## Background

Some people can still grasp with a hand but can hardly lift the arm that carries it. Rehabilitation clinics and home-care suppliers want a table-mounted arm support that bears the right forearm while its user eats, writes or exercises. A small maker will sell it from a catalogue, about 200 a year. A therapist or carer fits it, often without help from the maker.

## Goals

- Float a forearm load of 0.5 to 3 kg, set by hand without steps or tools.
- Stay within 2 N of balance over the whole height travel.
- Give at least 350 mm of height travel. The forearm's underside must come down to 70 mm above the table.
- Reach 550 mm from the centre of the mount at every height.
- Start to move sideways under a push of no more than 2 N.
- Take forearms up to 70 mm across, and let the elbow's place be set over at least 40 mm.

## Constraints

- It fixes to table tops 18 to 50 mm thick without tools or marks, and covers no more than 180 x 180 mm of the table at its edge.
- Mass is 3 kg at most, as a carer carries it between rooms.
- It bears 60 N on the forearm rest at full reach, twice the rated load, without lasting damage.
- If the arm slips out at the heaviest setting, the rest may not rise faster than 2 m/s.
- Protection is IP20, and no finger may enter the housing at any height.
- It is used indoors and wiped clean. It works silently, for a full day away from a socket.
- It should last five years at about 500 lifts a day.
- This is a premium product: feel and safety come before price, but price still counts.

The designer's answer:

**Where the forearm has to go**

I start with the height travel. One lever of 315 mm, swinging from 35 degrees below level to 55 above, gives 315 x (sin 35 + sin 55) = 439 mm. A parallelogram would keep the forearm rest level, but it doubles the pivots and adds a scissor gap beside the user's arm. I let the rest hang from a free pivot at the lever's tip instead.

The lever's housing must travel over the table. Two links of 225 mm would reach as far as three of 150, but they fix where the elbow of the chain lies for any place of the housing, give or take its mirror image. With three, the links can be pushed aside from a plate or a book. Each link rises 77 mm, so it passes over the one below. The first swivel stands 35 mm above the table and the lever's pivot 326 mm.

Full reach is 450 + 6 + 315 = 771 mm with the lever level, and 637 mm with it fully raised. At the bottom the tip is 145 mm above the table. The hanger puts the forearm's underside 92 mm lower, at 53 mm.

**An even lift, from half a kilogram to three**

A motor would have to hold about 11 N m all day and sense a very weak user. A counterweight on a 150 mm tail needs 3 x 315/150 = 6.3 kg, twice the permitted mass. A spring needs neither supply nor weight.

For balance at every height, the spring's pull should grow with the span between a crank on the lever's hub and a pulley behind the pivot. The crank radius is 24 mm. I set the lift by moving the pulley from 15 to 35 mm behind the pivot. Changing only the preload looks simpler, but it fails: with the pulley left at 35 mm and the spring slackened for 0.5 kg, the bands go slack before the lever reaches the top.

The spring is a 19.2 N/mm compression coil, 38 mm outside, of 5 mm wire. At the 35 mm setting with the lever level it is pressed 32.7 mm, so it pulls 628 N on an arm of 17.3 mm: 10.9 N m, or 34.5 N at the tip. At both ends of the stroke the tip gets about 31.5 N. The lever and the pieces that hang from it take roughly 4 N of this. The coil is threaded on its adjusting screw, which retains it if it breaks.

Two endless woven aramid bands run from spools on the crank pin, under the pulleys, to a yoke inside the spring. At 790 N each of the four plies carries just under 200 N. An M6 screw moves the pulley slider. It is self-locking and needs about 0.3 N m at full load, over 20 turns.

If the arm slips out, a hydraulic damper on the crank takes over. Its valve stays open to 60 mm/s, which is 60 x 315/24 = 790 mm/s at the tip, so normal lifting hardly feels it. Above that it shuts. The pin at its tail can then see 800 N, so the right frame plate, which holds that pin, is 7075 and the left one 6061.

**Swivels that carry tilt without drag**

At the second swivel, 30 N at 621 mm plus some 6 N m of own weight makes 25 N m. In a 45 mm ball the bearings can stand only 12.5 mm apart, so each takes 2 kN. Thin 15 mm ball bearings have static ratings of only about 1 kN. Drawn-cup needle bearings have 7.9 and 9.4 kN, and even a hand leaning with 100 N makes only 5.5 kN. At a friction coefficient of 0.003 the pair drags about 0.08 N m, or 0.14 N at the forearm.

A needle thrust bearing carries the weight. One M6 screw draws the hardened pin's 28 mm flange against the upper half ball with 11 kN. A retainer under its head stops the joint from being pulled apart.

The links are 20 x 16 mm carbon tubes, bonded to 7075 half balls. A small dowel clocks each end, and a jig holds both swivel axes parallel while the glue cures.

**Holding on at the table's edge**

The proof load, hung out over the edge, tips the base with about 51 N m. The clamp screw stands 41 mm inside the edge of the pad, so it must press with 1.25 kN, about 2.5 N m on its knob. A plain plate 60 mm deep would do for that direction, but a load over the table would tip it about its front, only 17 mm from the screw, and ask for over 3 kN. So a block runs diagonally inward to a toe 100 mm from the first swivel.

**Where the arm lies**

The hanger turns on two 8 mm needle bearings and can hang plumb over the lever's whole stroke. A vertical pivot in its foot lets the shell turn 45 degrees each way. The shell is 3 mm ABS, formed warm, with a foam liner that peels off for washing. A stay slides under it and rises behind the elbow, with six index places 10 mm apart.

**Making 200 a year**

At this volume moulds and dies don't pay. Metal pieces are milled or turned from bar and plate, flat ones laser-cut. Covers, shutter, the two large knobs and the elbow dish are sintered in PA12. Inside corners therefore get cutter radii, and every bearing seat can be bored from one side. Needle cups, the damper, bands and tubes are bought. There are no cables or hoses besides the bands.

Assembly goes upward from the base, one swivel at a time. The balancer is built on its left plate: hub and spring unit go in, the spools are laid in the band loops, and the crank pin slides through. The right plate closes it. Two draw screws then tension the spring until test weights float. To change a band, I slacken them and draw the crank pin. The lever comes out for transport after a button and a thumb wheel are released.

**Against the brief**

- Load range: not yet shown at the heavy end and narrowly missed at the light end. With the lever level the lift is 9.7 to 34.5 N, less 4 N of own weight, which floats about 0.6 to 3.1 kg. The 0.1 kg in hand hangs on that rough weight and on the spring's tolerance: both are to be measured, and if the lift falls short, the hanging pieces must get lighter. A knob sets it by hand, without steps or tools.
- Evenness: from 1 kg up the lift stays within 1.6 N of the middle of its own range. With a full 3 kg it falls about 1.9 N short at the ends of the stroke, so this limit is to be tested with weights. Missed at the lightest setting, where a 0.5 kg load gets about 1 N too much near level and 4 N too little at the top. A weight of 0.3 kg clipped to the rest must mend both misses at the light end: the pulley then stands at 18 mm for a 0.5 kg load, where the lift runs from 10.2 to 13.5 N, within 1.7 N of its middle. Where and how it clips is to be worked out: on the shell's free flank it would hang over 70 mm to the side of the shell's pivot, and tip the rest as the shell turns.
- Height travel: met, 439 mm. Lowest forearm: met, 53 mm, or 70 at most once the pivot is raised, but with the lever low the shell meets the links in some headings. That stays open: which headings, and how to keep a hand from being caught there, must be worked out before release.
- Reach: met, 637 mm at the worst height.
- Sideways push: to be tested, also for drift on a table that isn't level.
- Forearm and elbow: met. The lined shell is about 79 mm wide at its opening, and the elbow rest moves 50 mm.
- Table: met, 14 to 56 mm thick, with 122 x 142 mm covered. Rubber pads 1.5 mm thick keep the metal off the table's top and underside. The bare jaw would still touch the table's edge, so a 1 mm rubber strip lines its inner face. The clamp's grip, and whether it leaves marks, are to be tested.
- Mass: estimated at 2.5 kg. The clipped weight brings it to 2.5 + 0.3 = 2.8, which leaves only 0.2 kg for the raised pivot and what changes with it. A balancer 0.3 kg heavier than estimated would take it to 2.8 + 0.3 = 3.1, over the limit, so all of it is to be weighed together.
- Proof load: to be tested. The bearings have ample room, but the first swivel's flange stays shut only to 44 N m and sees about 55, so it opens slightly at its rim. The pressure moves only 55/11 = 5 mm off centre, well inside the flange's 14 mm radius, so the screw should draw it shut again, which the test must show. At the lower stop about 750 N falls on two 4.8 mm wide strips of the stop sleeves. That is 750/(2 x 4.8 x 11) = 7 MPa, too much for soft rubber, so the sleeves are hard polyurethane, 95 Shore A.
- Slip-out: estimated peak 1.4 m/s, to be tested. The empty lever then rests at its upper stop.
- Finger protection: met inside the housing, by a skirt on the hub that draws a shutter over the opening (with the lever fully up about 6 mm stays open under it, and IP20's test finger is 12 mm thick), but missed outside it. There the thumb wheel still comes within 1.5 mm of the housing's foot at the lowest position, a pinch I took on for a wheel within easy reach. It must go: a flush screw, turned with a key, has to replace the wheel, and the hub's socket has to stop 25 mm from the foot. How far the pivot rises for that, at most 70 - 53 = 17 mm, how far the foot is cut back and how the shutter then still keeps fingers out are to be worked out.
- Without a socket: met, as no piece needs a supply. Silent: no motor runs, but the noise of the damper's valve and the stops is to be tested.
- Wiping: a damp cloth suits the anodised and plastic surfaces, but the blackened screws and tip pin outside can rust from it, so the M6 screws, some of them drawn to 11 kN, need a zinc-flake coat, the smaller ones stainless steel, and the pin a hardened stainless steel, as a coat would spoil its bearing journal. The bearings aren't sealed, as rubbing seals would add drag.
- Life: to be tested. Full strokes at 3 kg take the wire from 196 to 651 MPa, right at the endurance limit of unpeened wire. Lighter settings have margin. The spring is shot-peened, which adds the missing margin at little cost. The bands and the damper have no life figure yet, and must last the same 500 x 365 x 5 = 912,500 lifts.
- Price: not costed. Quotes for 200 a year have to be asked for before release.

The model that follows lacks the cure for the pinch, the weight for the light end and the rustproof screws and tip pin. I hold its release for all three, for the headings in which the shell meets the links, and for the quotes.

design.py (build123d, millimetres) builds the pieces and their assembly, and ends with product, the parts list, where each made piece names the folder of its shop programs. Part 1 of 3:

FILE: design.py
"""Table-mounted arm support: three swivelling links carry a spring balancer, whose lever floats the forearm."""

from functools import cache
from math import asin, atan2, cos, degrees, hypot, radians, sin, sqrt, tan

from build123d import *


# ---- Pose, in degrees
HEADINGS = (163, 111, 65)  # the three links, from +x
HEAD_HEADING = -63
LEVER_DROP = 23
HANGER_SWING = 18  # foot forward of plumb
SHELL_TURN = 44

# ---- Ranges
LEVER_RANGE = (-35, 55)  # above level
HANGER_RANGE = (-62, 58)  # forward of square to the lever
SHELL_RANGE = (-45, 45)  # inward of the lever's plane

# ---- Loads: 30 N rated (32 N m at J1), under which no screwed face gapes.
# A hand's 100 N on the shell at full reach (84 N m at J1) takes the needle bearings to 0.7 of their static rating at most.

# ---- Fits and fasteners; bearing journals are h6, fixing screws are set with removable thread locker, and sliding faces are greased
# The six screws through the shell have a dry nylon patch instead, which does not attack its ABS.
PRESS, SLIM_PRESS, DOWEL_PRESS, RING_PRESS = 0.04, 0.025, 0.02, 0.012  # of turned pins, those under 6 mm, m6 dowels and bearings, in aluminium
GRIND = 0.1  # stock a side on hardened pins
RUNNING, FREE, PRINT_PLAY, LOOSE = 0.1, 0.2, 0.3, 0.5  # play on a diameter
LEAD = 0.4  # lead-in chamfer
PITCH = {3: 0.5, 4: 0.7, 5: 0.8, 6: 1, 10: 1.5}
TAP_DRILL = {3: 2.5, 4: 3.3, 5: 4.2, 6: 5, 10: 8.5}
CLEAR = {3: 3.4, 4: 4.5, 5: 5.5, 6: 6.6}
SINK = {3: 6.72, 4: 8.96, 6: 13.44}  # ISO 10642 heads
SCREW_SUNK = 0.1
HUB_BEARING = (12, 14.9, 21, 5)  # 6801: bore, inner ring, outside, width
UPPER_CUP, LOWER_CUP, TIP_CUP = (15, 21, 12), (13, 19, 12), (8, 12, 8)  # drawn-cup needle bearings: shaft, outside, width; C0 9.4, 7.9 and 2.6 kN
CUP_PRESS, CUP_PLAY = 0.03, 0.03  # an R6 seat, in aluminium
INSERT_D, INSERT_L = 4, 4  # M3 heat-set insert

# ---- Links and swivels; heights from the ball's centre
RUN, RISE, J1_HEIGHT = 150, 77, 35
SLOPE = degrees(atan2(RISE, RUN))
BALL_R, SPLIT, NECK_BLEND = 22.5, 0.8, 8
TUBE_D, TUBE_BORE, TUBE_L = 20, 16, 115
NECK = (hypot(RUN, RISE) - TUBE_L) / 2
SPIGOT_D, SPIGOT_L, SPIGOT_BORE, SPIGOT_DEPTH = 15.7, 26, 10.5, 18  # 0.15 glue line
LAND_D, ROOT_LAND, TIP_LAND = 15.95, 5, 3  # two lands centre the spigot in the tube's reamed end
KEY_D, KEY_L, KEY_AT, KEY_PROUD = 2, 6, 3, 1  # a dowel on the neutral axis clocks each end in the tube
BOSS_D, BOSS_TOP = 27, 7.5
(PIN_D, SEAT_D, CUP_W), (PIN_END_D, LOW_SEAT_D, _) = UPPER_CUP, LOWER_CUP
SPAN, BASE_SPAN = 12.5, 17.5  # between the bearings' centres
RACE_D, RACE_T, CAGE_T = 28, 1, 2  # washer AS1528 and needle cage AXK1528 carry the weight
PIN_FLANGE_T, PIN_BORE, PIN_LEAD, PIN_BLEND = 4, 10.5, 0.6, 0.6
PIN_SHOULDER = BOSS_TOP + RACE_T + CAGE_T
RECESS_D, FOOT_RECESS_D, RECESS_TOP = 28.6, 40, PIN_SHOULDER + PIN_FLANGE_T
NOSE_END, NOSE_THREAD = 3, 12.5  # the upper half's nose centres the pin and takes the M6 screw, drawn to 11 kN
LIP_HOLE, LIP_T, END_FLOAT = 14.5, 1.5, 0.3  # the retainer reaches under this lip, so a swivel can't be pulled apart
RETAINER_T, RETAINER_HOLE = 4.4, 19

# ---- Base; heights from the table top, whose edge is y = TABLE_EDGE
TABLE_EDGE, PAD_T = 50, 1.5
PLATE_HALF, PLATE_FRONT, PLATE_CORNER = 51, -10, 10
LIP_TOP, PLATE_TOP, RIDGE_HALF, FACET_RUN = 7, 18.5, 29, 12
BLOCK_HEADING, BLOCK_L, BLOCK_CORNER = -56.5, 100, 9
BLOCK_LOW, BLOCK_HIGH, BLOCK_STEP = 20, 27, 34
RAMP_AT, RAMP_TURN, RAMP_RUN = 31, -19, 14  # the ridge: distance from J1, angle to the block, width of its slope
HORN_END = 9  # beside the collar the ridge ends this far from J1, in a land 1.7 wide
BLOCK_POCKET = (30, 88, 39, 16.5)  # from, to, width, depth; the toe beyond it is solid
PILOT_D, PILOT_SEAT, COLLAR_PCD, COLLAR_THREAD = 29, 29.06, 37, 8
PLATE_POCKETS = [((0, 33), (66, 14), 12), ((-37, 10), (16, 24), 5), ((37, 10), (16, 24), 5)]  # centre, size, depth
COLLAR_SEAM = (25, 1.3, 0.8)  # a groove round the collar: height, width, depth
ACCESS_D, RAMP_BLEND, LUG_W = 21, 6.5, 50
JAW_W, JAW_T, JAW_ARM, JAW_GAP, JAW_REBATE = 25, 11, 11, 66, 2
JAW_HEAD = (18, 12)  # the heel gives the screws their leverage
JAW_Y = TABLE_EDGE + 1
JAW_BOLTS = [(x, JAW_Y + 6) for x in (-6.5, 6.5)]
JAW_THREAD, BOLT_SEAT, BOLT_HEAD_ROOM = 13, 12, 11
CLAMP_Y, CLAMP_THREAD, TABLE_T = 8, 53, 25  # drawn for a 25 mm top, opens from 14 to 56
SHOE_D, SHOE_T, SHOE_WEB, SHOE_RECESS, SHOE_THREAD, JOURNAL_D = 32, 8.5, 4.5, 11, 9.5, 7
CLAMP_STUB_D, CLAMP_STUB_L, CLAMP_PIN_AT, CLAMP_PIN_D, CLAMP_KNOB_L = 8, 15, 5, 3, 22
KNOB_HOLLOW = (12, 29, 9)  # a ring in the clamp knob's underside: from and to in diameter, depth
TABLE_HEIGHT = TABLE_T + PAD_T + SHOE_T + CLAMP_THREAD + CLAMP_KNOB_L  # of the table top above the knob's underside

# ---- Balancer; u runs from the lever's pivot down the tail, v up from it
PIVOT_AHEAD, PIVOT_HEIGHT, TAIL_DROP = 6, 60, 24
TAIL_U, TAIL_SAG, TAIL_END, WALL = 139, 6, 153, 1.6
BAND_ROWS = [(0, 37, 139, 24), (8, 37, 139, 23.6), (16, 37, 139, 22)]  # y, head radius, tail centre, tail radius
SHOULDER_ROWS = [(16, 37, 139, 22), (22, 34, 139, 18.5), (27, 28.5, 135, 12.5), (30.5, 21, 118, 5)]
PANEL_STEP = 0.8  # the flat panel on each flank stands proud
HEAD_SEAM = (-30, 115, 0.8, 0.7)  # a seam round each shoulder: from and to in degrees above level, width, depth
WINDOW_TOP = 89  # degrees above level
COVER_SCREWS, COVER_BOSS_D = [(110, 16.8), (148, -22.7)], 8.2  # u, v
SHOULDER_SCREW_R, SHOULDER_SCREW_ANGLE = 27, -43  # from the pivot, above level
PEG_U, PEG_D, PEG_L, SEAT_LIP = 120, 4, 2, 1.5
CONE_R, CONE_TOP, EAR_TOP, EAR_Y = 27.5, 33, 47, 26.2
RIM_APEX, RIM_SLOPES, RIM_R = (2, 33), (45, 18), 12  # over the cone each cover ends in an arch, whose rim is 0.8 thick or more
SPANNER_HOLE = (-47, 17, 4, 3)  # a pin spanner holds the foot while its screw is drawn up: heading, height, diameter, depth
SLOT_FLOOR, SLOT_LIP, LIP_FROM = 21, 24, 20
EAR_LEAD, REAR_ROOM_R, TROUGH_FROM, TROUGH_FLOOR = 0.8, 4.1, -14, 16.5  # behind J4 the foot is cut down for the frame plates and the spring
EAR_SCREWS = [(x, 40) for x in (-3, 7)]
FRAME_Y, FRAME_T, FRAME_HALF, FRAME_END_R, FRAME_TOE = 16, 6, 13.5, 10, 18
FRAME_WEB, FRAME_RIB, FRAME_WINDOWS, FRAME_WINDOW_H = 2.4, 2.2, [(75, 113), (125, 141)], 13  # each plate is a channel round the spring; its windows: from, to
RING_BOSS_R, STOP_BOSS_R, SHOULDER_BOSS_R = 14.5, 6, 4  # the crank pin's ends swing over the first two
BLOCK_U, TAIL_BLOCK_T, TAIL_BLOCK_H, TAIL_SCREW_V, TAIL_THREAD, KEY_NOTCH = 142.5, 8, 20, 5.5, 7.5, 4
STOP_R, STOP_ANGLE, STOP_D, STOP_L, STANDOFF_D, STANDOFF_END, STANDOFF_BORE = 20, 48, 11, 15.5, 8, 6, 4
CRANK_R, CRANK_PIN_D, CRANK_PLAY, SPOOL_D, SPOOL_ROOT = 24, 5, 0.03, 8.6, 7
# The damper's valve stays open up to 60 mm/s, which is 0.8 m/s at the shell or more, so a lift of the arm loses 0.4 N at most.
# If the arm slips out, the valve shuts: the tip never passes 1.4 m/s, which leaves the stop sleeves under 0.5 J.
DAMPER_AT, DAMPER_Y, DAMPER_D, DAMPER_ROD, DAMPER_BODY, DAMPER_ROD_L = (96, 13.3), 16, 12, 4, (7, 62), 61  # u, v of its eye; it lies beside the spring's top
DAMPER_EYE_D, DAMPER_EYE_W, DAMPER_SPIGOT, DAMPER_SWEEP = 9, 4, 4, (137, 239)  # the sweep is its rod's, on the hub
DAMPER_EAR_R, DAMPER_EAR_FRONT, DAMPER_GUSSET = 3.5, 5, 30  # the ear's reach over its pin and ahead of it, and the slope of the gusset behind it
PLY_T, CORD_Y, GROOVE_W, CORD_SLOT = 0.4, 7.1, 5, (3.2, 5.6)  # each cord is an endless flat band, 4.5 wide, so two plies run together
PULLEY_D, PULLEY_ROOT, PULLEY_W, AXLE_D, BUSH_D, BUSH_L = 16, 13.2, 6.6, 3, 4.5, 6  # the root is 33 plies across
DROP = PULLEY_ROOT / 2 + PLY_T  # the spring's axis lies this far under the pulleys' line
LIFT_RANGE, LIFT_SET = (15, 35), 27.5  # pulley to pivot: floats about 0.6 to 3.1 kg, even within 1.6 N from 1 kg up; set for 2 kg
FLANGE_AT, SEAT_AT, STEM_L, STEM_W, STEM_HALF, NOSE_HALF = 8.5, 12, 32, 12, 4.4, 3.6  # slider, from the pulley
FLANGE_R, FLANGE_FLATS, SEAT_T, WING_L, WING_H, SLOT_OVERRUN, NUT_DEPTH = 17, 27, 1.5, 18, 10, 3, 33
# 19.2 N/mm. At 3 kg the lever's whole stroke takes it from 237 to 789 N, 196 to 651 MPa, the endurance limit of unpeened wire, so it is shot-peened; 15% of its travel is left.
SPRING_D, SPRING_WIRE, SPRING_COILS, SPRING_FREE = 38, 5, 9.25, 105  # its ends are closed and ground
CORD_SLACK = 14.5  # the spring is pressed by the cord's free span less this, which is set with the draw screws
PISTON_T, PISTON_L, GUIDE_D, GUIDE_L = 1.5, 6, 27, 5
PISTON_RECESS = (11.5, 3.6)  # at most lift it passes over the lift screw's collar: diameter, depth
# Two draw screws pull the yoke toward the piston, and keep it from turning. They reach 19.5 into it, and the preload is 10.3 to 15, so they start with the spring free.
DRAW_D, DRAW_L, DRAW_V, YOKE_GAP = 4, 30, 10, 3  # the gap is left for trimming the lift; the bands keep the screws in tension, and thread locker keeps them set
YOKE_T, YOKE_BORE, YOKE_BLANK_D, YOKE_PEG_D, PEG_HEAD = 9, 6.4, 29, 6, (8.5, 1.2)
SCREW_D, SCREW_TIP, SCREW_THREAD, THRUST_D, THRUST_T = 6, 48, 34, 12, 4.5
DOG_D, DOG_FLAT = 4.5, 2.4  # at most lift the screw's dog point bottoms in the slider's drilled cone
SCREW_COLLAR_D, SCREW_COLLAR_L, SCREW_COLLAR_PIN_D = 10, 4, 2  # pinned inside the tail block, it takes the screw's thrust toward the knob
CLIP_GROOVE, PIN_GROOVE, PIN_STUB = (2.3, 0.7), (3.2, 0.7), 1.3  # root and width for DIN 6799 clips, and a pin's end beyond its groove
KNOB_D, KNOB_L, KNOB_SPAN, KNOB_WING_T, KNOB_TURN = 24, 14, 50, 7, 50
KNOB_STUB, KNOB_PIN_AT, KNOB_PIN_D = 9, 4, 2

# ---- Hub and lever
SOCKET_RISE = 8  # the socket's axis above the line from pivot to tip
DRUM_R, HUB_HALF, DRUM_TO = 34.5, 15.5, 112
SKIRT_R, SKIRT_END, SKIRT_FROM, SKIRT_HALF, SKIRT_EDGE = 32.5, -85, -77, 13.8, (20, -6.5)  # the drum's lower end runs inside the shutter
SOCKET_L, SOCKET_HALF, SOCKET_BEVEL = 64, 13, 6
CRANK_ANGLE = 90 + TAIL_DROP - SOCKET_RISE
CHEEK_BACK = [(-14, 25), (-5, 7), (-2, -8)]  # corners of the cheeks, which pass the pulleys' clips
PIVOT_BOSS, HUB_BOSS, HUB_BLEND, STUB_COLLAR, STUB_BORE = 10.5, 12, 4.2, 0.3, 7  # the collars leave the hub 0.4 of end float
FORK_HALF, FORK_FLOOR, FORK_LOW, FORK_TOP, FORK_CORNER = 10.7, 8, -29, 31, 2.5
# The shutter hangs inside the foot; as the lever rises, the skirt's lip draws it up over the opening under the hub.
SHUTTER_R, SHUTTER_T, SHUTTER_ENDS, SHUTTER_LIFT = DRUM_R + 0.4, 1.6, (-110.5, -69), 55  # its ends above level, at rest
SHUTTER_HALF, SHUTTER_CHEEK, HOOK_R, HOOK_TIP, HOOK_ROOT = 15.6, 1.2, 33, 1.7, 5.5  # the hook's tip and root in degrees
TRACK_R, TRACK_W, TRACK_DEPTH, RIB_W = 14.6, 3.4, 2, 2.8  # its ribs run in the frame plates
TANG_END, TANG_LOW, TANG_HIGH, TANG_CORNER = 27.5, -7.5, 10.5, 4.2  # the prong under the keyhole is the deeper one, as the thumb wheel's stud bears on it
TANG_KEY, TANG_LEAD, TANG_RAMP = 6, 1.5, 7  # one corner is rounder, so it enters one way only; the ramp lifts the catch
WHEEL_X, WHEEL_D, WHEEL_T, WHEEL_ROUND, WHEEL_GAP = 31, 30, 7, 2.5, 0.5
STUD_D, STUD_L = 5, 12  # a stainless set screw, locked in the wheel for good
BUTTON_AT, BUTTON_D, BUTTON_L, BUTTON_OUT = (45, 2.5), 12, 9, 5
BUTTON_STROKE, CATCH_NECK, CATCH_D, CATCH_HEAD, CATCH_Y, CATCH_SEAT = 3.6, 4, 7, 9, 3, 11
BUTTON_CUP_D, BUTTON_CUP, BUTTON_HOLE = 8, 3.5, 4
LEVER_L, LEVER_W, LEVER_ROUND, TIP_R = 315, 12, 2, 12.5
LEVER_TOP = [(123, 26.5), (190, 28), (310, 7)]
LEVER_UNDER = [(123, 8), (190, 13.5), (306, -3)]
RECESS_AT, RECESS_SIZE, RECESS_DEPTH = (88, 13), (34, 11), 3.5
LEVER_HOLE, LEVER_HOLE_D = (226, 19), 4
TIP_PIN_D, TIP_SEAT_D, TIP_SEAT_W = TIP_CUP
TIP_STOP_R, TIP_WASHER_D, TIP_PRESS_D, TIP_HEAD = 9.5, 15, 10, (12, 1.5)
STOP_PIN_D, STOP_PIN_L, STOP_PIN_HOLE, STOP_SLOT_DEPTH = 3, 8, 6, 2.5  # at the tip and at the saddle
CAP_D, CAP_T, TIP_CAP_T = 16, 3, 2.5

# ---- Hanger, saddle and shell
BAND_W, BAND_T, BAND_EDGE, EYE_GAP = 22, 6, 0.8, 0.5
EYE_Y = LEVER_W / 2 + EYE_GAP
FOOT_Y, FOOT_Z = 51, -114
BAND_PATH = [(EYE_Y + BAND_T / 2, -27), (-5, -65), (14, FOOT_Z)]  # corners of the centre line
BAND_BENDS = (50, 60, 12)
PIVOT_D, PIVOT_BUSH_D, BUSH_FLANGE, SADDLE_STOP_R = 10, 12, 0.8, 10.5
CAP_POCKET = (CAP_D + LOOSE, 2)  # the pivot's cap lies partly sunk in the foot
SADDLE_X, SADDLE_HALF, SADDLE_EDGE, INDEX_BLOCK_X, INDEX_BLOCK_HALF = (-32, 9.5), 15.5, 1, (10, 34), 13
PIVOT_AT, PIVOT_THREAD, STOP_LUG_R = (0, -34), 8.5, 4  # J7 stands in a round boss on the saddle's outer side, so the shell swings clear of the hanger
WING_FRONT, WING_Y, WING_WALL, WING_TOP, INDEX_WING_TOP, WING_BEVEL = 24, 30, 3, 17, 13, 4
WING_LEDGE, WING_DECK, CHANNEL_Y = 10.7, 8.1, (-21.5, -12.4)  # steps under the index strip
RAIL_LOW, RAIL_W, RAIL_T, RAIL_PLAY, RAIL_CORNER = 3.4, 14, 4.76, 0.4, 4
BAR_LOW, BAR_T, BAR_FRONT = 8.4, 3.42, 69
KEEL_Z = BAR_LOW + BAR_T
KEEL_SCREWS = [(x, y) for x in (-26, 3) for y in (-11, 11)]
SADDLE_POCKET = (-22, -1, 4.1)  # between the keel screws the deck is cut down to the rail's floor: from, to, corner
RAIL_SCREWS, BLOCK_SCREWS = (-24, 0, 32, 62), (16, 28)
SHELL_X, SHELL_T, SHELL_R, SHELL_WRAP, KEEL_HALF, FLANK, SHELL_CORNER = (-38, 110), 3, 33, 75, 8, 23, 22
SHELL_RAKE, RAKE_WAY = 12, 50  # the front edge leans back by the first angle, as it runs out and up at the second
LINER_T, LINER_INSET = 3, 3
STRIP_X, STRIP_W, STRIP_SPINE, STRIP_T, STRIP_ANGLE = (9, 72), 13, 4, 3.04, 20
INDEX_AT, INDEX_PITCH, INDEX_COUNT, NOTCH_W = (16, -25.5), 10, 6, 6
STRIP_SCREWS = [INDEX_AT[0] + k * INDEX_PITCH for k in (0.5, INDEX_COUNT - 1.5)]  # between the notches
INDEX_TRAVEL = INDEX_PITCH * (INDEX_COUNT - 1)
INDEX_STROKE, INDEX_FLOOR, INDEX_HOLE, INDEX_BORE, INDEX_COLLAR, INDEX_TIP = 3.5, 2.9, 3.1, 5.6, 10, 14.7
STAY_SLANT, STAY_EAR = 53, 4  # behind the shell the stay runs inward, to the upper arm and clear of the lever
STAY_RUNS, STAY_BENDS, STAY_R = (14, 112, 41), (35, 75), 40  # flat, ramp and upright, and the rolls between them
PAD_D, PAD_BACK, PAD_RIM, CUSHION_D, CUSHION_T, PAD_FROM_END, PAD_SCREWS = 50, 6, 2, 42, 5, 14, (-8, 8)

UP = (Align.CENTER, Align.CENTER, Align.MIN)
DOWN = (Align.CENTER, Align.CENTER, Align.MAX)
CUT = Mode.SUBTRACT


def polar(r, angle):
    return r * cos(radians(angle)), r * sin(radians(angle))


def side(y):
    """The plane at y with x and z as its axes; it looks toward -y."""
    return Plane.XZ.offset(-y)


def facing(at, way):
    return Plane(at, z_dir=way)


def half_section(*points):
    """The section of a round piece, from (radius, height) corners."""
    with BuildSketch(Plane.XZ) as section:
        Polygon(*points, align=None)
    return section.sketch


def ring_section(bore, outside, length, edge=0.0):
    r, big = bore / 2, outside / 2
    rim = [(big - edge, 0), (big, edge), (big, length - edge), (big - edge, length)] if edge else [(big, 0), (big, length)]
    return half_section((r, 0), *rim, (r, length))


def teardrop(plane, a, ra, b, rb):
    """Two circles and their tangents."""
    way = degrees(atan2(b[1] - a[1], b[0] - a[0]))
    open_by = 90 - degrees(asin((ra - rb) / hypot(b[0] - a[0], b[1] - a[1])))
    head = [Vector(a) + Vector(polar(ra, way + t)) for t in (open_by, 180, -open_by)]
    tail = [Vector(b) + Vector(polar(rb, way + t)) for t in (-open_by, 0, open_by)]
    with BuildSketch(plane) as outline:
        with BuildLine():
            ThreePointArc(*head)
            Line(head[2], tail[0])
            ThreePointArc(*tail)
            Line(tail[2], head[0])
        make_face()
    return outline.sketch


def arc_slot(plane, radius, start, end, width, pin):
    """A curved slot whose ends stop a pin at the angles start and end."""
    short = degrees((width - pin) / 2 / radius)
    with BuildSketch(plane) as slot:
        SlotArc(Edge.make_circle(radius, start_angle=start + short, end_angle=end - short), width)
    return slot.sketch


def drill_depth(size, depth):
    return depth + 3 * PITCH[size]


@cache
def tapped(size, depth):
    """A blind tapped hole, down from the origin."""
    r, core, floor = size / 2, TAP_DRILL[size] / 2, -drill_depth(size, depth)
    with BuildPart() as hole:
        revolve(half_section((0, 0), (r, 0), (r, -depth), (core, -depth), (core, floor), (0, floor - 0.6 * core)), Axis.Z)
    return hole.part


@cache
def sunk(size, depth):
    """A countersunk clearance hole, down from the origin."""
    r, head = CLEAR[size] / 2, SINK[size] / 2
    with BuildPart() as hole:
        revolve(half_section((0, 1), (head, 1), (head, 0), (r, r - head), (r, -depth), (0, -depth)), Axis.Z)
    return hole.part


@cache
def seat(d, depth):
    """A bored seat with a lead-in, down from the origin."""
    with BuildPart() as hole:
        revolve(half_section((0, 0), (d / 2 + LEAD, 0), (d / 2, -LEAD), (d / 2, -depth), (0, -depth)), Axis.Z)
    return hole.part


# ---------------------------------------------------------------- Base

COLLAR_SCREWS = [polar(COLLAR_PCD / 2, a) for a in (0, 90, 180, 270)]


def block_outline(plane, play=0.0):
    r = BALL_R + play
    with BuildSketch(plane) as outline:
        with Locations((BLOCK_L / 2, 0)):
            Rectangle(BLOCK_L, 2 * r)
        fillet(outline.vertices().group_by(Axis.X)[-1], BLOCK_CORNER)
        Circle(r)
    return outline.sketch


def jaw_rebate(plane):
    with BuildSketch(plane) as rebate:
        with Locations((0, JAW_Y + JAW_HEAD[0])):
            RectangleRounded(JAW_W + 0.2, 2 * (JAW_HEAD[0] + 5), 5)
    return rebate.sketch


@cache
def make_base_plate():
    back = JAW_Y + JAW_HEAD[0]
    with BuildPart() as plate:
        with BuildSketch(Plane.XY.offset(PAD_T)) as plan:
            with Locations((0, (PLATE_FRONT + TABLE_EDGE) / 2)):
                RectangleRounded(2 * PLATE_HALF, TABLE_EDGE - PLATE_FRONT, PLATE_CORNER)
            with Locations((0, back - 15)):
                RectangleRounded(LUG_W, 30, 5)  # lug for the jaw
            with Locations((3, PLATE_FRONT - 3)):
                RectangleRounded(18, 24, 5)  # tongue under the block
            fillet([v for v in plan.vertices() if abs(v.X) < LUG_W / 2 + 1 and min(abs(v.Y - TABLE_EDGE), abs(v.Y - PLATE_FRONT)) < 0.01], 5)
        extrude(amount=PLATE_TOP - PAD_T)
        with BuildSketch(Plane.XZ):
            for s in (-1, 1):
                Polygon(*[(s * PLATE_HALF, LIP_TOP), (s * PLATE_HALF, PLATE_TOP), (s * RIDGE_HALF, PLATE_TOP)][::s], align=None)
        extrude(amount=back, both=True, mode=CUT)
        with BuildSketch(Plane.YZ):
            Polygon((-30, LIP_TOP), (PLATE_FRONT, LIP_TOP), (PLATE_FRONT + FACET_RUN, PLATE_TOP), (-30, PLATE_TOP), align=None)
        extrude(amount=PLATE_HALF, both=True, mode=CUT)
        extrude(block_outline(Plane.XY.offset(LIP_TOP).rotated((0, 0, BLOCK_HEADING)), 0.1), PLATE_TOP, mode=CUT)
        extrude(jaw_rebate(Plane.XY.offset(PAD_T)), JAW_REBATE, mode=CUT)
        for centre, size, depth in PLATE_POCKETS:
            with BuildSketch(Plane.XY.offset(PAD_T)):
                with Locations(centre):
                    RectangleRounded(*size, 5)
            extrude(amount=depth, mode=CUT)
        Hole(ACCESS_D / 2)
        with Locations(*[facing((x, y, PAD_T + SCREW_SUNK), (0, 0, -1)) for x, y in COLLAR_SCREWS]):
            add(sunk(4, LIP_TOP), mode=CUT)
        with Locations(*[(x, y, PLATE_TOP) for x, y in JAW_BOLTS]):
            CounterBoreHole(CLEAR[6] / 2, BOLT_HEAD_ROOM / 2, PLATE_TOP - BOLT_SEAT)
    return plate.part


@cache
def make_base_block():
    """The outrigger: x runs from J1 to its toe."""
    start, end, width, depth = BLOCK_POCKET
    with BuildPart() as block:
        extrude(block_outline(Plane.XY.offset(PAD_T)), BLOCK_HIGH - PAD_T)
        with BuildSketch(Plane.YZ.rotated((0, 0, RAMP_TURN))) as ramp:
            Polygon((-BLOCK_L, BLOCK_LOW), (RAMP_AT - RAMP_RUN, BLOCK_LOW), (RAMP_AT, BLOCK_HIGH), (-BLOCK_L, BLOCK_HIGH), align=None)
            fillet(ramp.vertices().sort_by(Axis.X)[-2], RAMP_BLEND)
        extrude(amount=2 * BLOCK_L, both=True, mode=CUT)
        with Locations((0, 0, BLOCK_LOW)):
            Cylinder(BALL_R + 0.2, BLOCK_HIGH, align=UP, mode=CUT)
            Box(2 * HORN_END, 3 * BALL_R, BLOCK_HIGH, align=UP, mode=CUT)
            add(seat(PILOT_SEAT, BLOCK_LOW), mode=CUT)
        with BuildSketch(Plane.XY.rotated((0, 0, -BLOCK_HEADING))):
            with Locations((0, -BLOCK_STEP)):
                Rectangle(3 * BLOCK_L, BLOCK_L, align=(Align.CENTER, Align.MIN))
        extrude(amount=LIP_TOP, mode=CUT)
        with BuildSketch():
            with Locations(((start + end) / 2, 0)):
                RectangleRounded(end - start, width, 7)
        extrude(amount=PAD_T + depth, mode=CUT)
        with PolarLocations(COLLAR_PCD / 2, 4, -BLOCK_HEADING):
            Hole(CLEAR[4] / 2)
    return block.part


@cache
def make_plate_pad():
    """Cut away wherever the plate is hollow, so that all of it lies on metal."""
    with BuildPart() as pad:
        with BuildSketch():
            with Locations((0, (PLATE_FRONT + TABLE_EDGE) / 2)):
                RectangleRounded(2 * PLATE_HALF - 2, TABLE_EDGE - PLATE_FRONT - 2, PLATE_CORNER - 1)
            Circle(COLLAR_PCD / 2 + 6, mode=CUT)
            Rectangle(COLLAR_PCD, COLLAR_PCD, align=(Align.CENTER, Align.MIN), mode=CUT)
            for centre, size, _ in PLATE_POCKETS:
                with Locations(centre):
                    RectangleRounded(*size, 5, mode=CUT)
            add(jaw_rebate(Plane.XY), mode=CUT)
        extrude(amount=PAD_T)
    return pad.part


@cache
def make_toe_pad():
    start, end = BLOCK_POCKET[1] + 0.5, BLOCK_L - 0.5
    with BuildPart() as pad:
        with BuildSketch() as outline:
            with Locations(((start + end) / 2, 0)):
                Rectangle(end - start, 2 * BALL_R - 1)
            fillet(outline.vertices().group_by(Axis.X)[-1], BLOCK_CORNER - 0.5)
            fillet(outline.vertices().group_by(Axis.X)[0], 2)
        extrude(amount=PAD_T)
    return pad.part


@cache
def make_jaw():
    top, low, back, nose = PAD_T + JAW_REBATE, -JAW_GAP - JAW_ARM, JAW_Y + JAW_T, CLAMP_Y - 11
    heel, under = JAW_Y + JAW_HEAD[0], top - JAW_HEAD[1]
    with BuildPart() as jaw:
        with BuildSketch(Plane.YZ) as profile:
            Polygon((JAW_Y, top), (JAW_Y, -JAW_GAP), (nose, -JAW_GAP), (nose, low), (back, low), (back, under - 12), (heel, under), (heel, top), align=None)
            for corner, r in (((JAW_Y, -JAW_GAP), 8), ((back, low), 19), ((back, under - 12), 8), ((nose, low), 4), ((nose, -JAW_GAP), 4)):
                fillet(profile.vertices().sort_by_distance(corner)[0], r)
        extrude(amount=JAW_W / 2, both=True)
        with Locations((0, CLAMP_Y, 0)):
            Hole(5)
        with Locations(*[(x, y, top) for x, y in JAW_BOLTS]):
            add(tapped(6, JAW_THREAD), mode=CUT)
    return jaw.part


@cache
def make_jaw_pad():
    """Keeps the jaw off the table's edge; it ends above the jaw's inner corner."""
    with BuildPart() as pad:
        with Locations((0, JAW_Y, PAD_T)):
            Box(JAW_W - 1, JAW_Y - TABLE_EDGE, JAW_GAP + PAD_T - 9, align=(Align.CENTER, Align.MAX, Align.MAX))
    return pad.part


@cache
def make_clamp_screw():
    j, s, top, end = JOURNAL_D / 2, CLAMP_STUB_D / 2, SHOE_WEB + 0.2, -CLAMP_THREAD - CLAMP_STUB_L
    with BuildPart() as screw:
        revolve(half_section((0, top), (j - 0.3, top), (j, top - 0.3), (j, 5 - j), (5, 0), (5, 1 - CLAMP_THREAD), (s, -CLAMP_THREAD), (s, end + 0.5), (s - 0.5, end), (0, end)), Axis.Z)
        with Locations((0, 0, top)):
            add(tapped(4, SHOE_THREAD), mode=CUT)
        with Locations(facing((0, 0, -CLAMP_THREAD - CLAMP_PIN_AT), (1, 0, 0))):
            Hole((CLAMP_PIN_D - DOWEL_PRESS) / 2)
    return screw.part


@cache
def make_clamp_shoe():  # swivels on the screw's cone
    r, hole = SHOE_D / 2, (JOURNAL_D + RUNNING) / 2
    with BuildPart() as shoe:
        revolve(half_section((hole, 5 - hole), (5, 0), (8, 0), (r, SHOE_T - 3), (r, SHOE_T), (SHOE_RECESS / 2, SHOE_T), (SHOE_RECESS / 2, SHOE_WEB), (hole, SHOE_WEB)), Axis.Z)
    return shoe.part


@cache
def make_shoe_pad():
    with BuildPart() as pad:
        revolve(ring_section(12, SHOE_D - 1, PAD_T), Axis.Z)
    return pad.part


@cache
def make_clamp_knob():
    with BuildPart() as knob:
        with BuildSketch(Plane.XY.offset(-CLAMP_KNOB_L)) as star:
            Circle(24)
            with PolarLocations(26, 5):
                Circle(9, mode=CUT)
            fillet(star.vertices(), 3)
        extrude(amount=12)
        chamfer(knob.edges().filter_by(Plane.XY), 1.5)
        Cylinder(10, 11, align=DOWN)
        with Locations((0, 0, -CLAMP_KNOB_L)):
            add(sleeve(*KNOB_HOLLOW), mode=CUT)
        Cylinder((CLAMP_STUB_D + PRINT_PLAY) / 2, CLAMP_STUB_L + 0.5, align=DOWN, mode=CUT)
        with Locations(facing((0, 0, -CLAMP_PIN_AT), (1, 0, 0))):
            Hole((CLAMP_PIN_D + PRINT_PLAY) / 2)
    return knob.part


# ---------------------------------------------------------------- Swivels and links

CUP_STEP = BOSS_TOP - CUP_W  # the upper bearing's shoulder


def floor_of(span):
    """Height of the lower bearing's underside."""
    return CUP_STEP - span


def cup_seats(span):
    """A stepped bore: the lower bearing drops through the upper one's seat, and each stops on its own shoulder."""
    with BuildPart() as bore:
        with Locations((0, 0, BOSS_TOP)):
            add(seat(SEAT_D - CUP_PRESS, CUP_W))
        with Locations((0, 0, CUP_STEP)):
            add(seat(LOW_SEAT_D - CUP_PRESS, span))
    return bore.part


def pin_recess(d):
    """The room for the pin's flange in an upper half, round the tapped nose."""
    r, nose = d / 2, (PIN_BORE - FREE) / 2
    with BuildPart() as recess:
        revolve(half_section((0, SPLIT), (r + LEAD, SPLIT), (r, SPLIT + LEAD), (r, RECESS_TOP), (nose, RECESS_TOP), (nose, NOSE_END + LEAD), (nose - LEAD, NOSE_END), (0, NOSE_END)), Axis.Z)
        with Locations(facing((0, 0, NOSE_END), (0, 0, -1))):
            add(tapped(6, NOSE_THREAD))
    return recess.part


@cache
def collar_blank():
    boss, low, floor = BOSS_D / 2, BLOCK_LOW - J1_HEIGHT, floor_of(BASE_SPAN)
    pilot, end = PILOT_D / 2, floor - LIP_T
    with BuildPart() as collar:
        revolve(half_section((LIP_HOLE / 2, floor), (LIP_HOLE / 2, end), (pilot - LEAD, end), (pilot, end + LEAD), (pilot, low), (BALL_R - LEAD, low), (BALL_R, low + LEAD),
                             (BALL_R, -SPLIT - LEAD), (BALL_R - LEAD, -SPLIT), (boss, -SPLIT), (boss, BOSS_TOP), (LIP_HOLE / 2, BOSS_TOP)), Axis.Z)
        add(cup_seats(BASE_SPAN), mode=CUT)
        height, width, depth = COLLAR_SEAM
        with Locations((0, 0, height - J1_HEIGHT - width / 2)):
            add(sleeve(2 * (BALL_R - depth), 3 * BALL_R, width), mode=CUT)
    return collar.part


@cache
def make_collar():
    with BuildPart() as collar:
        add(collar_blank())
        with Locations(*[facing((x, y, BLOCK_LOW - J1_HEIGHT), (0, 0, -1)) for x, y in COLLAR_SCREWS]):
            add(tapped(4, COLLAR_THREAD), mode=CUT)
    return collar.part


GLUE_FROM, GLUE_TO = NECK + ROOT_LAND, NECK + SPIGOT_L - TIP_LAND
GLUE_RELIEF = [(LAND_D / 2, GLUE_FROM), (SPIGOT_D / 2, GLUE_FROM + 1), (SPIGOT_D / 2, GLUE_TO - 1), (LAND_D / 2, GLUE_TO)]
KEY_PLANE = facing((0, LAND_D / 2, NECK + KEY_AT), (0, 1, 0))
KEY_HOLE = KEY_L - KEY_PROUD + 0.5


@cache
def ball_blank():
    """A whole ball with its neck and spigot along z, as it leaves the lathe."""
    r, land, hollow, end = TUBE_D / 2, LAND_D / 2, SPIGOT_BORE / 2, NECK + SPIGOT_L
    blend = Vector(r + NECK_BLEND, sqrt((BALL_R + NECK_BLEND) ** 2 - (r + NECK_BLEND) ** 2))
    touch = blend.normalized() * BALL_R
    with BuildPart() as ball:
        with BuildSketch(Plane.XZ.rotated((0, 0, 180))):
            with BuildLine():
                ThreePointArc((0, -BALL_R), (BALL_R, 0), touch)
                RadiusArc(touch, (r, blend.Y), NECK_BLEND)
                Polyline((r, blend.Y), (r, NECK), (land, NECK), *GLUE_RELIEF, (land, end - 1), (land - 1, end),
                         (hollow, end), (hollow, end - SPIGOT_DEPTH), (0, end - SPIGOT_DEPTH - 0.6 * hollow), (0, -BALL_R))
            make_face()
        revolve(axis=Axis.Z)
    return ball.part


SPLIT_PLANE = Plane((0, 0, 0), x_dir=(0, 1, 0), z_dir=(cos(radians(SLOPE)), 0, -sin(radians(SLOPE))))  # looks out of the half ball


@cache
def keyed_ball():
    with BuildPart() as ball:
        add(ball_blank())
        with Locations(KEY_PLANE):
            Hole((KEY_D - DOWEL_PRESS) / 2, KEY_HOLE)
    return ball.part


@cache
def make_dome():
    with BuildPart() as dome:
        add(keyed_ball())
        with Locations(SPLIT_PLANE.offset(-SPLIT)):
            Cylinder(2 * BALL_R, 2 * BALL_R, align=UP, mode=CUT)
        with Locations(SPLIT_PLANE.location * Rot(180, 0, 0)):
            add(pin_recess(RECESS_D), mode=CUT)
    return dome.part


@cache
def make_socket():
    with BuildPart() as socket:
        add(keyed_ball())
        with BuildSketch(SPLIT_PLANE.offset(-SPLIT)):
            Circle(2 * BALL_R)
            Circle(BOSS_D / 2, mode=CUT)
        extrude(amount=2 * BALL_R, mode=CUT)
        with Locations(SPLIT_PLANE.offset(BOSS_TOP)):
            Cylinder(BALL_R, BALL_R, align=UP, mode=CUT)
            Hole(LIP_HOLE / 2)
        with Locations(SPLIT_PLANE):
            add(cup_seats(SPAN), mode=CUT)
        with Locations(SPLIT_PLANE.offset(floor_of(SPAN) - LIP_T)):
            Cylinder(RETAINER_HOLE / 2, BALL_R, align=DOWN, mode=CUT)
    return socket.part


@cache
def make_tube():
    with BuildPart() as tube:
        revolve(ring_section(TUBE_BORE, TUBE_D, TUBE_L), Axis.Z)
        with Locations((0, 0, 0), (0, 0, TUBE_L)):  # keyways
            Box(KEY_D + 0.05, TUBE_BORE / 2 + KEY_PROUD + 0.2, 2 * KEY_AT + KEY_D + 1, align=(Align.CENTER, Align.MIN, Align.CENTER), mode=CUT)
    return tube.part


PIN_STEP = CUP_STEP - LEAD  # where the cone between the two journals starts


def pin_between(span, stock=0.0):
    """The needles run on its two journals and under its flange, which the screw draws against the upper half."""
    low, high, flange, bore, hole = PIN_END_D / 2 + stock, PIN_D / 2 + stock, RACE_D / 2, PIN_BORE / 2, CLEAR[6] / 2
    end, shoulder, top, floor = floor_of(span), PIN_SHOULDER - stock, RECESS_TOP + stock, NOSE_END - LOOSE
    with BuildPart() as pin:
        revolve(half_section((hole, end), (low - PIN_LEAD, end), (low, end + PIN_LEAD), (low, PIN_STEP), (high, PIN_STEP + high - low), (high, shoulder), (flange, shoulder),
                             (flange, top - LEAD), (flange - LEAD, top), (bore + LEAD, top), (bore, top - LEAD), (bore, floor), (hole, floor - 1)), Axis.Z)
        fillet([e for e in pin.edges().filter_by(GeomType.CIRCLE) if abs(e.radius - high) < 0.01 and e.arc_center.Z > 0], PIN_BLEND - stock)
    return pin.part


@cache
def make_swivel_pin():
    return pin_between(SPAN)


@cache
def make_base_pin():
    return pin_between(BASE_SPAN)


def sleeve(bore, outside, length, edge=0.0):
    with BuildPart() as ring:
        revolve(ring_section(bore, outside, length, edge), Axis.Z)
    return ring.part


@cache
def make_retainer():
    """Lies under the screw's head and completes the ball; z = 0 bears on the pin's end."""
    r, centre, flange = RETAINER_HOLE / 2 - 0.3, -floor_of(SPAN), -LIP_T - END_FLOAT
    rim, crown = (r, centre - sqrt(BALL_R**2 - r**2)), (sqrt(BALL_R**2 - (centre + RETAINER_T) ** 2), -RETAINER_T)
    with BuildPart() as retainer:
        with BuildSketch(Plane.XZ):
            with BuildLine():
                Polyline(crown, (0, -RETAINER_T), (0, 0), (PIN_END_D / 2, 0), (PIN_END_D / 2, flange), (r, flange), rim)
                RadiusArc(rim, crown, BALL_R)
            make_face()
        revolve(axis=Axis.Z)
        with Locations(facing((0, 0, -RETAINER_T), (0, 0, -1))):
            add(sunk(6, RETAINER_T), mode=CUT)
    return retainer.part


# ---------------------------------------------------------------- Balancer housing
# Frame plates and covers lie with the tail along -x and the lever's pivot at the origin.

def in_frame(x, z):
    """A point given level and plumb from J4, in the frame's axes."""
    x, z = x - PIVOT_AHEAD, z - PIVOT_HEIGHT
    return polar(hypot(x, z), degrees(atan2(z, x)) - TAIL_DROP)


STOP_AT = polar(STOP_R, STOP_ANGLE - TAIL_DROP)
SHOULDER_SCREW = polar(SHOULDER_SCREW_R, SHOULDER_SCREW_ANGLE - TAIL_DROP)
DAMPER_PIN_AT = (-DAMPER_AT[0], DAMPER_AT[1])
DAMPER_ROOM = (DAMPER_Y - DAMPER_EYE_W / 2 - FREE, DAMPER_Y + DAMPER_EYE_W / 2 + FREE)  # the faces that its eyes lie between
FRAME_OUT = FRAME_Y + FRAME_T
WEB_Y = FRAME_OUT - FRAME_WEB
FRAME_SCREWS = [in_frame(*at) for at in EAR_SCREWS]
TAIL_SCREWS = [(-BLOCK_U - TAIL_BLOCK_T / 2, v - DROP) for v in (-TAIL_SCREW_V, TAIL_SCREW_V)]
CHANNEL_END = LIFT_RANGE[0] + FLANGE_AT  # at least lift the slider's flange stops flat against it
SLIDE_SLOT = (CHANNEL_END - SLOT_OVERRUN, LIFT_RANGE[1] + SEAT_AT + WING_L + SLOT_OVERRUN)  # the wings stay clear of its corners
FOOT_IN_FRAME = Rot(0, TAIL_DROP, 0) * Pos(-PIVOT_AHEAD, 0, -PIVOT_HEIGHT)


def cone_section(play=0.0):
    return half_section((0, SPLIT), (BALL_R + play, SPLIT), (CONE_R + play, CONE_TOP), (CONE_R + play, EAR_TOP + play), (0, EAR_TOP + play))


def foot_room():
    """What the covers leave free for the foot."""
    with BuildPart() as room:
        revolve(cone_section(0.3), Axis.Z)
        with Locations(*[(0, s * (EAR_Y + 5.2), CONE_TOP + 1.2) for s in (-1, 1)]):
            Box(3 * CONE_R, 10, EAR_TOP, align=UP, mode=CUT)
        with BuildSketch(Plane.XZ) as arch:
            with Locations(RIM_APEX):
                Polygon((0, 0), polar(EAR_TOP, 180 + RIM_SLOPES[0]), polar(EAR_TOP, -RIM_SLOPES[1]), align=None)
            fillet(arch.vertices().sort_by(Axis.Y)[-1], RIM_R)
        extrude(amount=2 * CONE_R, both=True)
    return room.part


@cache
def foot_blank():
    with BuildPart() as foot:
        revolve(cone_section(), Axis.Z)
    return foot.part


EAR_INSIDE = FRAME_OUT + RUNNING
SPANNER_R = BALL_R + (CONE_R - BALL_R) * (SPANNER_HOLE[1] - SPLIT) / (CONE_TOP - SPLIT)
SPANNER_PLANE = facing((*polar(SPANNER_R, SPANNER_HOLE[0]), SPANNER_HOLE[1]), (*polar(1, SPANNER_HOLE[0]), 0))


@cache
def make_foot():
    with BuildPart() as foot:
        add(foot_blank())
        add(pin_recess(FOOT_RECESS_D), mode=CUT)
        for floor, half in ((SLOT_LIP, FRAME_Y), (CONE_TOP, EAR_INSIDE)):
            with Locations((0, 0, floor)):
                Box(3 * CONE_R, 2 * half, EAR_TOP, align=UP, mode=CUT)
        with BuildSketch(Plane.YZ):  # lead-ins
            with Locations((0, EAR_TOP)):
                Trapezoid(2 * (EAR_INSIDE + EAR_LEAD), EAR_LEAD, 45, rotation=180, align=(Align.CENTER, Align.MIN))
        extrude(amount=CONE_R, both=True, mode=CUT)
        with BuildSketch(Plane.XY.offset(SLOT_FLOOR)):  # room under the spring
            with Locations((LIP_FROM - CONE_R, 0)):
                RectangleRounded(2 * CONE_R, 2 * FRAME_Y, 7)
        extrude(amount=EAR_TOP, mode=CUT)
        for front, half, floor in ((0, EAR_INSIDE, SLOT_FLOOR), (TROUGH_FROM, FRAME_Y, TROUGH_FLOOR)):
            with BuildSketch(Plane.XY.offset(floor)):
                with Locations((front - CONE_R, 0)):
                    RectangleRounded(2 * CONE_R, 2 * half, REAR_ROOM_R)
            extrude(amount=EAR_TOP, mode=CUT)
        with Locations(*[(0, s * (EAR_Y + 5), CONE_TOP + 1) for s in (-1, 1)]):
            Box(3 * CONE_R, 10, EAR_TOP, align=UP, mode=CUT)
        with Locations(*[facing((x, s * EAR_Y, z), (0, s, 0)) for x, z in EAR_SCREWS for s in (-1, 1)]):
            add(sunk(4, EAR_Y - FRAME_Y), mode=CUT)
        with Locations(SPANNER_PLANE):
            Hole(SPANNER_HOLE[2] / 2, SPANNER_HOLE[3])
    return foot.part


RIB_INSET = degrees(RIB_W / 2 / TRACK_R)
RIB_ENDS = (SHUTTER_ENDS[0] + RIB_INSET, SHUTTER_ENDS[1] - RIB_INSET)  # the centres of the rib's round ends
TRACK_ENDS = (RIB_ENDS[0] - TAIL_DROP, RIB_ENDS[1] + SHUTTER_LIFT - TAIL_DROP)


def frame_plate(ear):
    """The right plate, with or without the damper's ear; it stands on the foot's ledge from its heel to its toe."""
    _, _, outside, width = HUB_BEARING
    end, top, low = BLOCK_U + TAIL_BLOCK_T, FRAME_HALF - DROP, -FRAME_HALF - DROP
    toe, nose = in_frame(FRAME_TOE, CONE_TOP), in_frame(FRAME_TOE, CONE_TOP + 2)
    heel = (toe[0] - (low - toe[1]) / tan(radians(TAIL_DROP)), low)
    with BuildPart() as plate:
        with BuildSketch(side(FRAME_Y)) as outline:
            Polygon((0, top), (-end, top), (-end, low), heel, toe, nose, SHOULDER_SCREW, STOP_AT, align=None)
            for bosses in (((0, 0), RING_BOSS_R, STOP_AT, STOP_BOSS_R), (STOP_AT, STOP_BOSS_R, SHOULDER_SCREW, SHOULDER_BOSS_R), (SHOULDER_SCREW, SHOULDER_BOSS_R, nose, 2)):
                add(teardrop(Plane.XY, *bosses))
            fillet(outline.vertices().sort_by_distance((-RING_BOSS_R, top))[0], 4)
            fillet(outline.vertices().group_by(Axis.X)[0], FRAME_END_R)
        extrude(amount=-FRAME_T)
        if ear:
            front, crest = DAMPER_PIN_AT[0] + DAMPER_EAR_FRONT, DAMPER_PIN_AT[1] + DAMPER_EAR_R
            ridge = DAMPER_PIN_AT[0] - DAMPER_EAR_R * tan(radians(DAMPER_GUSSET / 2))
            rear = ridge - (crest - top) / tan(radians(DAMPER_GUSSET))
            with BuildSketch(side(DAMPER_ROOM[1])) as lug:
                Polygon((front, top), (front, crest), (ridge, crest), (rear, top), align=None)
                fillet(lug.vertices().group_by(Axis.Y)[-1], DAMPER_EAR_R)
                with Locations(((front + rear) / 2, top)):
                    Rectangle(front - rear + 2 * DAMPER_EAR_R, FRAME_RIB, align=(Align.CENTER, Align.MAX))
                for root in (front, rear):
                    fillet(lug.vertices().sort_by_distance((root, top))[0], 2)
                with Locations(DAMPER_PIN_AT):
                    Circle(DAMPER_SPIGOT / 2, mode=CUT)
            extrude(amount=DAMPER_ROOM[1] - FRAME_OUT)
        for start, stop, high, corner, y in ((CHANNEL_END, BLOCK_U, 2 * (FRAME_HALF - FRAME_RIB), 4.1, WEB_Y), *[(*window, FRAME_WINDOW_H, 5, FRAME_OUT) for window in FRAME_WINDOWS]):
            with BuildSketch(side(FRAME_Y)):
                with Locations((-(start + stop) / 2, -DROP)):
                    RectangleRounded(stop - start, high, corner)
            extrude(amount=FRAME_Y - y, mode=CUT)
        with BuildSketch(side(FRAME_OUT)):
            with Locations((-sum(SLIDE_SLOT) / 2, -DROP)):
                RectangleRounded(SLIDE_SLOT[1] - SLIDE_SLOT[0], WING_H + RUNNING, 2.5)
        extrude(amount=FRAME_WEB + LOOSE, mode=CUT)
        extrude(arc_slot(side(FRAME_Y), TRACK_R, *TRACK_ENDS, TRACK_W, RIB_W), -TRACK_DEPTH, mode=CUT)
        with Locations(side(FRAME_Y)):
            add(seat(outside - RING_PRESS, width), mode=CUT)
            Hole(outside / 2 - SEAT_LIP)
            with Locations(STOP_AT):
                Hole(STANDOFF_END / 2)
            with Locations((-PEG_U, -DROP)):
                Hole(PEG_D / 2)
            with Locations(*FRAME_SCREWS):
                Hole(2)  # M4
            with Locations(SHOULDER_SCREW):
                Hole(1.5)  # M3
        with Locations(*[facing((x, FRAME_OUT, z), (0, 1, 0)) for x, z in TAIL_SCREWS]):
            add(sunk(3, FRAME_T), mode=CUT)
    return plate.part


@cache
def make_right_frame_plate():
    return frame_plate(ear=True)

@cache
def make_left_frame_plate():
    half = frame_plate(ear=False)
    with BuildPart() as plate:
        add(mirror(half, Plane.XZ, mode=Mode.PRIVATE))
    return plate.part


def housing_half(wall):
    """Half of the housing's outside, or with a wall the room inside it."""
    with BuildPart() as half:
        for rows in (BAND_ROWS, SHOULDER_ROWS):
            depth = SHOULDER_ROWS[-1][0] - FRAME_Y
            loft([teardrop(side(y - wall * max(y - FRAME_Y, 0) / depth), (0, 0), head - wall, (-u, -TAIL_SAG * u / TAIL_U), tail - wall) for y, head, u, tail in rows])
        with Locations((wall - TAIL_END, 0, 0)):
            Box(50, 100, 100, align=(Align.MAX, Align.CENTER, Align.CENTER), mode=CUT)
    return half.part


FRONT_SCREW_Y, REAR_SCREW_Y, HEAD_ROOM = 24.5, 12, 6.2  # seats of the cover screws


@cache
def cover_shell():
    with BuildPart() as room:
        add(housing_half(WALL))
        for (x, z), y, d in [(STOP_AT, FRAME_OUT, 9), (SHOULDER_SCREW, FRAME_OUT, 9), ((-PEG_U, -DROP), FRAME_OUT, 8)]:  # bosses
            with Locations(facing((x, y, z), (0, 1, 0))):
                Cylinder(d / 2, 40, align=UP, mode=CUT)
        with BuildSketch(side(0)):  # the rear screws' bosses stand on the wall, clear of the spring
            for u, v in COVER_SCREWS:
                SlotCenterPoint((-u, 1.5 * v), (-u, v), COVER_BOSS_D)
        extrude(amount=-40, mode=CUT)
    with BuildPart() as cover:
        add(housing_half(0))
        extrude(cover.faces().sort_by(Axis.Y)[-1], PANEL_STEP)
        add(room.part, mode=CUT)
        (y, head, _, _), (start, end, width, depth) = SHOULDER_ROWS[1], HEAD_SEAM
        with BuildSketch(Plane.XY.rotated((0, TAIL_DROP - start, 0))):
            with Locations((head - depth, y)):
                Rectangle(2 * WALL, width, align=(Align.MIN, Align.CENTER))
        revolve(axis=Axis((0, 0, 0), (0, -1, 0)), revolution_arc=end - start, mode=CUT)
        with Locations(facing((-PEG_U, FRAME_OUT, -DROP), (0, -1, 0))):
            Cylinder(PEG_D / 2 - 0.2, PEG_L, align=UP)
        with BuildSketch(Plane.XZ):
            Polygon((0, 0), *[polar(60, a - TAIL_DROP) for a in (-90, -30, 30, WINDOW_TOP)], align=None)
        extrude(amount=FRAME_Y, both=True, mode=CUT)
        with Locations(FOOT_IN_FRAME):
            add(foot_room(), mode=CUT)
        with Locations(facing((-TAIL_END, 0, -DROP), (1, 0, 0))):
            Hole(THRUST_D / 2 + 0.5, 2 * WALL)
        with Locations(facing((SHOULDER_SCREW[0], FRONT_SCREW_Y, SHOULDER_SCREW[1]), (0, 1, 0))):
            Cylinder(HEAD_ROOM / 2, 30, align=UP, mode=CUT)
            Hole(CLEAR[3] / 2, FRAME_T)
    return cover.part


COVER_BOSSES = [(STOP_AT, FRONT_SCREW_Y, FRAME_OUT), *[((-u, v), REAR_SCREW_Y, 0) for u, v in COVER_SCREWS]]


@cache
def make_right_cover():
    with BuildPart() as cover:
        add(cover_shell())
        for (x, z), head, _ in COVER_BOSSES:
            with Locations(facing((x, head, z), (0, 1, 0))):
                Cylinder(HEAD_ROOM / 2, 30, align=UP, mode=CUT)
                Hole(CLEAR[3] / 2, REAR_SCREW_Y + 1)
        u, v = COVER_SCREWS[-1]
        with BuildSketch(side(REAR_SCREW_Y)):  # at the tail's tip the head's recess is open below, so that it leaves no skin
            SlotCenterPoint((-u, 1.5 * v), (-u, v), HEAD_ROOM)
        extrude(amount=-FRAME_OUT, mode=CUT)
    return cover.part


@cache
def make_left_cover():
    with BuildPart() as cover:
        add(mirror(cover_shell(), Plane.XZ, mode=Mode.PRIVATE))
        for (x, z), _, face in COVER_BOSSES:
            with Locations(facing((x, -face, z), (0, 1, 0))):
                Hole(INSERT_D / 2, INSERT_L + 1.5)
    return cover.part


@cache
def make_standoff():
    r, end, bore, tip = STANDOFF_D / 2, STANDOFF_END / 2 - 0.02, STANDOFF_BORE / 2, FRAME_OUT - 0.5
    half = [(bore, tip), (end - 0.3, tip), (end, tip - 0.3), (end, FRAME_Y), (r, FRAME_Y)]
    with BuildPart() as standoff:
        revolve(half_section(*half, *[(x, -z) for x, z in reversed(half)]), Axis.Z)
    return standoff.part


@cache
def make_stop_sleeve():
    return sleeve(STANDOFF_D, STOP_D, STOP_L)


@cache
def make_damper_pin():  # z is the frame's y; groove for a DIN 6799 3.2 clip
    r, tight, (root, width), (clip, shoulder), tip = CRANK_PIN_D / 2, (DAMPER_SPIGOT + SLIM_PRESS) / 2, PIN_GROOVE, DAMPER_ROOM, FRAME_OUT - 0.1
    end = clip - width - PIN_STUB
    with BuildPart() as pin:
        revolve(half_section((0, end), (r - 0.3, end), (r, end + 0.3), (r, clip - width), (root / 2, clip - width), (root / 2, clip), (r, clip), (r, shoulder),
                             (tight, shoulder), (tight, tip - 0.3), (tight - 0.3, tip), (0, tip)), Axis.Z)
    return pin.part


@cache
def make_shutter():
    """A curved leaf between two cheeks; x is level, and the lever's pivot is the origin."""
    rear, front = SHUTTER_ENDS
    sector = [(0, 0), polar(2 * SHUTTER_R, rear), polar(2 * SHUTTER_R, front)]
    with BuildPart() as shutter:
        with BuildSketch(Plane.XZ):
            Circle(SHUTTER_R + SHUTTER_T)
            Circle(HUB_BOSS + 0.6, mode=CUT)
            Polygon(*sector, align=None, mode=Mode.INTERSECT)
        extrude(amount=SHUTTER_HALF, both=True)
        with BuildSketch(Plane.XZ):
            Circle(SHUTTER_R)
            Polygon(polar(HOOK_R, front), polar(HOOK_R, front - HOOK_TIP), polar(SHUTTER_R, front - HOOK_ROOT), polar(2 * SHUTTER_R, front), align=None, mode=CUT)
        extrude(amount=SHUTTER_HALF - SHUTTER_CHEEK, both=True, mode=CUT)
        for s in (-1, 1):
            extrude(arc_slot(side(s * SHUTTER_HALF), TRACK_R, *RIB_ENDS, RIB_W, RIB_W), -s * TRACK_DEPTH)
    return shutter.part


# ---------------------------------------------------------------- Spring unit
# These pieces lie with z down the tail, on the spring's axis.

def cord_run(lift, lever):
    """The cord's length from the crank to under the pulley, and its slope, with the lever so many degrees above level."""
    u, v = polar(CRANK_R, 90 - lever)
    span = hypot(lift - u, v)
    slope = atan2(v, lift - u) + asin(DROP / span)
    return sqrt(span**2 - DROP**2) + DROP * slope, degrees(slope)


def spring_length(lift, lever):
    return SPRING_FREE - cord_run(lift, lever)[0] + CORD_SLACK


SPRING_FITTED = round(spring_length(LIFT_SET, -LEVER_DROP), 1)
LIFT_SPRING = dict(wire=SPRING_WIRE, outer=SPRING_D, active_coils=SPRING_COILS, free_length=SPRING_FREE, fitted_length=SPRING_FITTED)


def coil(wire, outer, fitted_length, **_):
    return sleeve(outer - 2 * wire, outer, fitted_length)


@cache
def make_slider():
    wing_in, wing_out = WEB_Y, FRAME_OUT - 0.2
    with BuildPart() as slider:
        for start, flats in ((FLANGE_AT, FLANGE_FLATS), (SEAT_AT - SEAT_T, SPRING_D)):  # the hub's skirt passes the flats at least lift
            with BuildSketch(Plane.XY.offset(start)) as flange:
                Circle(FLANGE_R)
                Rectangle(flats, SPRING_D, mode=Mode.INTERSECT)
                RectangleRounded(WING_H, 2 * wing_out, 0.5)
                fillet([v for v in flange.vertices() if abs(abs(v.X) - WING_H / 2) < 0.01 and abs(v.Y) < wing_in], 2.1)
            extrude(amount=SEAT_AT - start)
        with BuildSketch(Plane.XY.offset(SEAT_AT)):
            RectangleRounded(WING_H, 2 * wing_out, 0.5)
            Rectangle(WING_H, 2 * wing_in, mode=CUT)
        extrude(amount=WING_L)
        with BuildSketch(Plane.XY.offset(SEAT_AT)):
            Circle(GUIDE_D / 2)
            Rectangle(GUIDE_D, 2 * STEM_HALF, mode=Mode.INTERSECT)
        extrude(amount=GUIDE_L)
        with Locations((0, 0, SEAT_AT)):
            Box(STEM_W, 2 * STEM_HALF, STEM_L, align=UP)
        with BuildSketch(Plane.XY.offset(FLANGE_AT)):
            with Locations((2, 0)):
                RectangleRounded(18, 2 * NOSE_HALF, 1)
        extrude(amount=-FLANGE_AT - 5)
        with Locations(facing((DROP, 0, 0), (0, 1, 0))):
            Hole((AXLE_D - DOWEL_PRESS) / 2)
        with BuildSketch(Plane.XY.offset(FLANGE_AT)):
            with GridLocations(0, 2 * STEM_HALF + CORD_SLOT[1], 1, 2):
                RectangleRounded(*CORD_SLOT, 1.25)
        extrude(amount=SEAT_AT - FLANGE_AT, mode=CUT)
        with Locations((0, 0, SEAT_AT + STEM_L)):
            add(tapped(SCREW_D, NUT_DEPTH), mode=CUT)
    return slider.part


CLIP_AT = CORD_Y + PULLEY_W / 2 + 0.2


def clipped_pin(d, clip_at, groove, stub, stock):
    """A plain pin with a clip's groove at each end."""
    r, (root, width) = d / 2 + stock, groove
    end = clip_at + width + stub
    half = [(0, end), (d / 2 - 0.2, end), (r, end - 0.2 - stock), (r, clip_at + width), (root / 2, clip_at + width), (root / 2, clip_at), (r, clip_at)]
    with BuildPart() as pin:
        revolve(half_section(*half, *[(x, -z) for x, z in reversed(half)]), Axis.Z)
    return pin.part


@cache
def make_pulley_axle(stock=0.0):  # grooves for DIN 6799 2.3 clips
    return clipped_pin(AXLE_D, CLIP_AT, CLIP_GROOVE, 0.8, stock)


CRANK_CLIPS = (-HUB_HALF - RUNNING, DAMPER_ROOM[1])  # one on the hub's left cheek, one outside the damper's eye
CRANK_CLIP_AT = (CRANK_CLIPS[1] - CRANK_CLIPS[0]) / 2


@cache
def make_crank_pin(stock=0.0):  # grooves for DIN 6799 3.2 clips
    """Slides through the hub's cheeks, so the endless bands go on and come off with their spools."""
    return clipped_pin(CRANK_PIN_D - CRANK_PLAY, CRANK_CLIP_AT, PIN_GROOVE, PIN_STUB, stock)
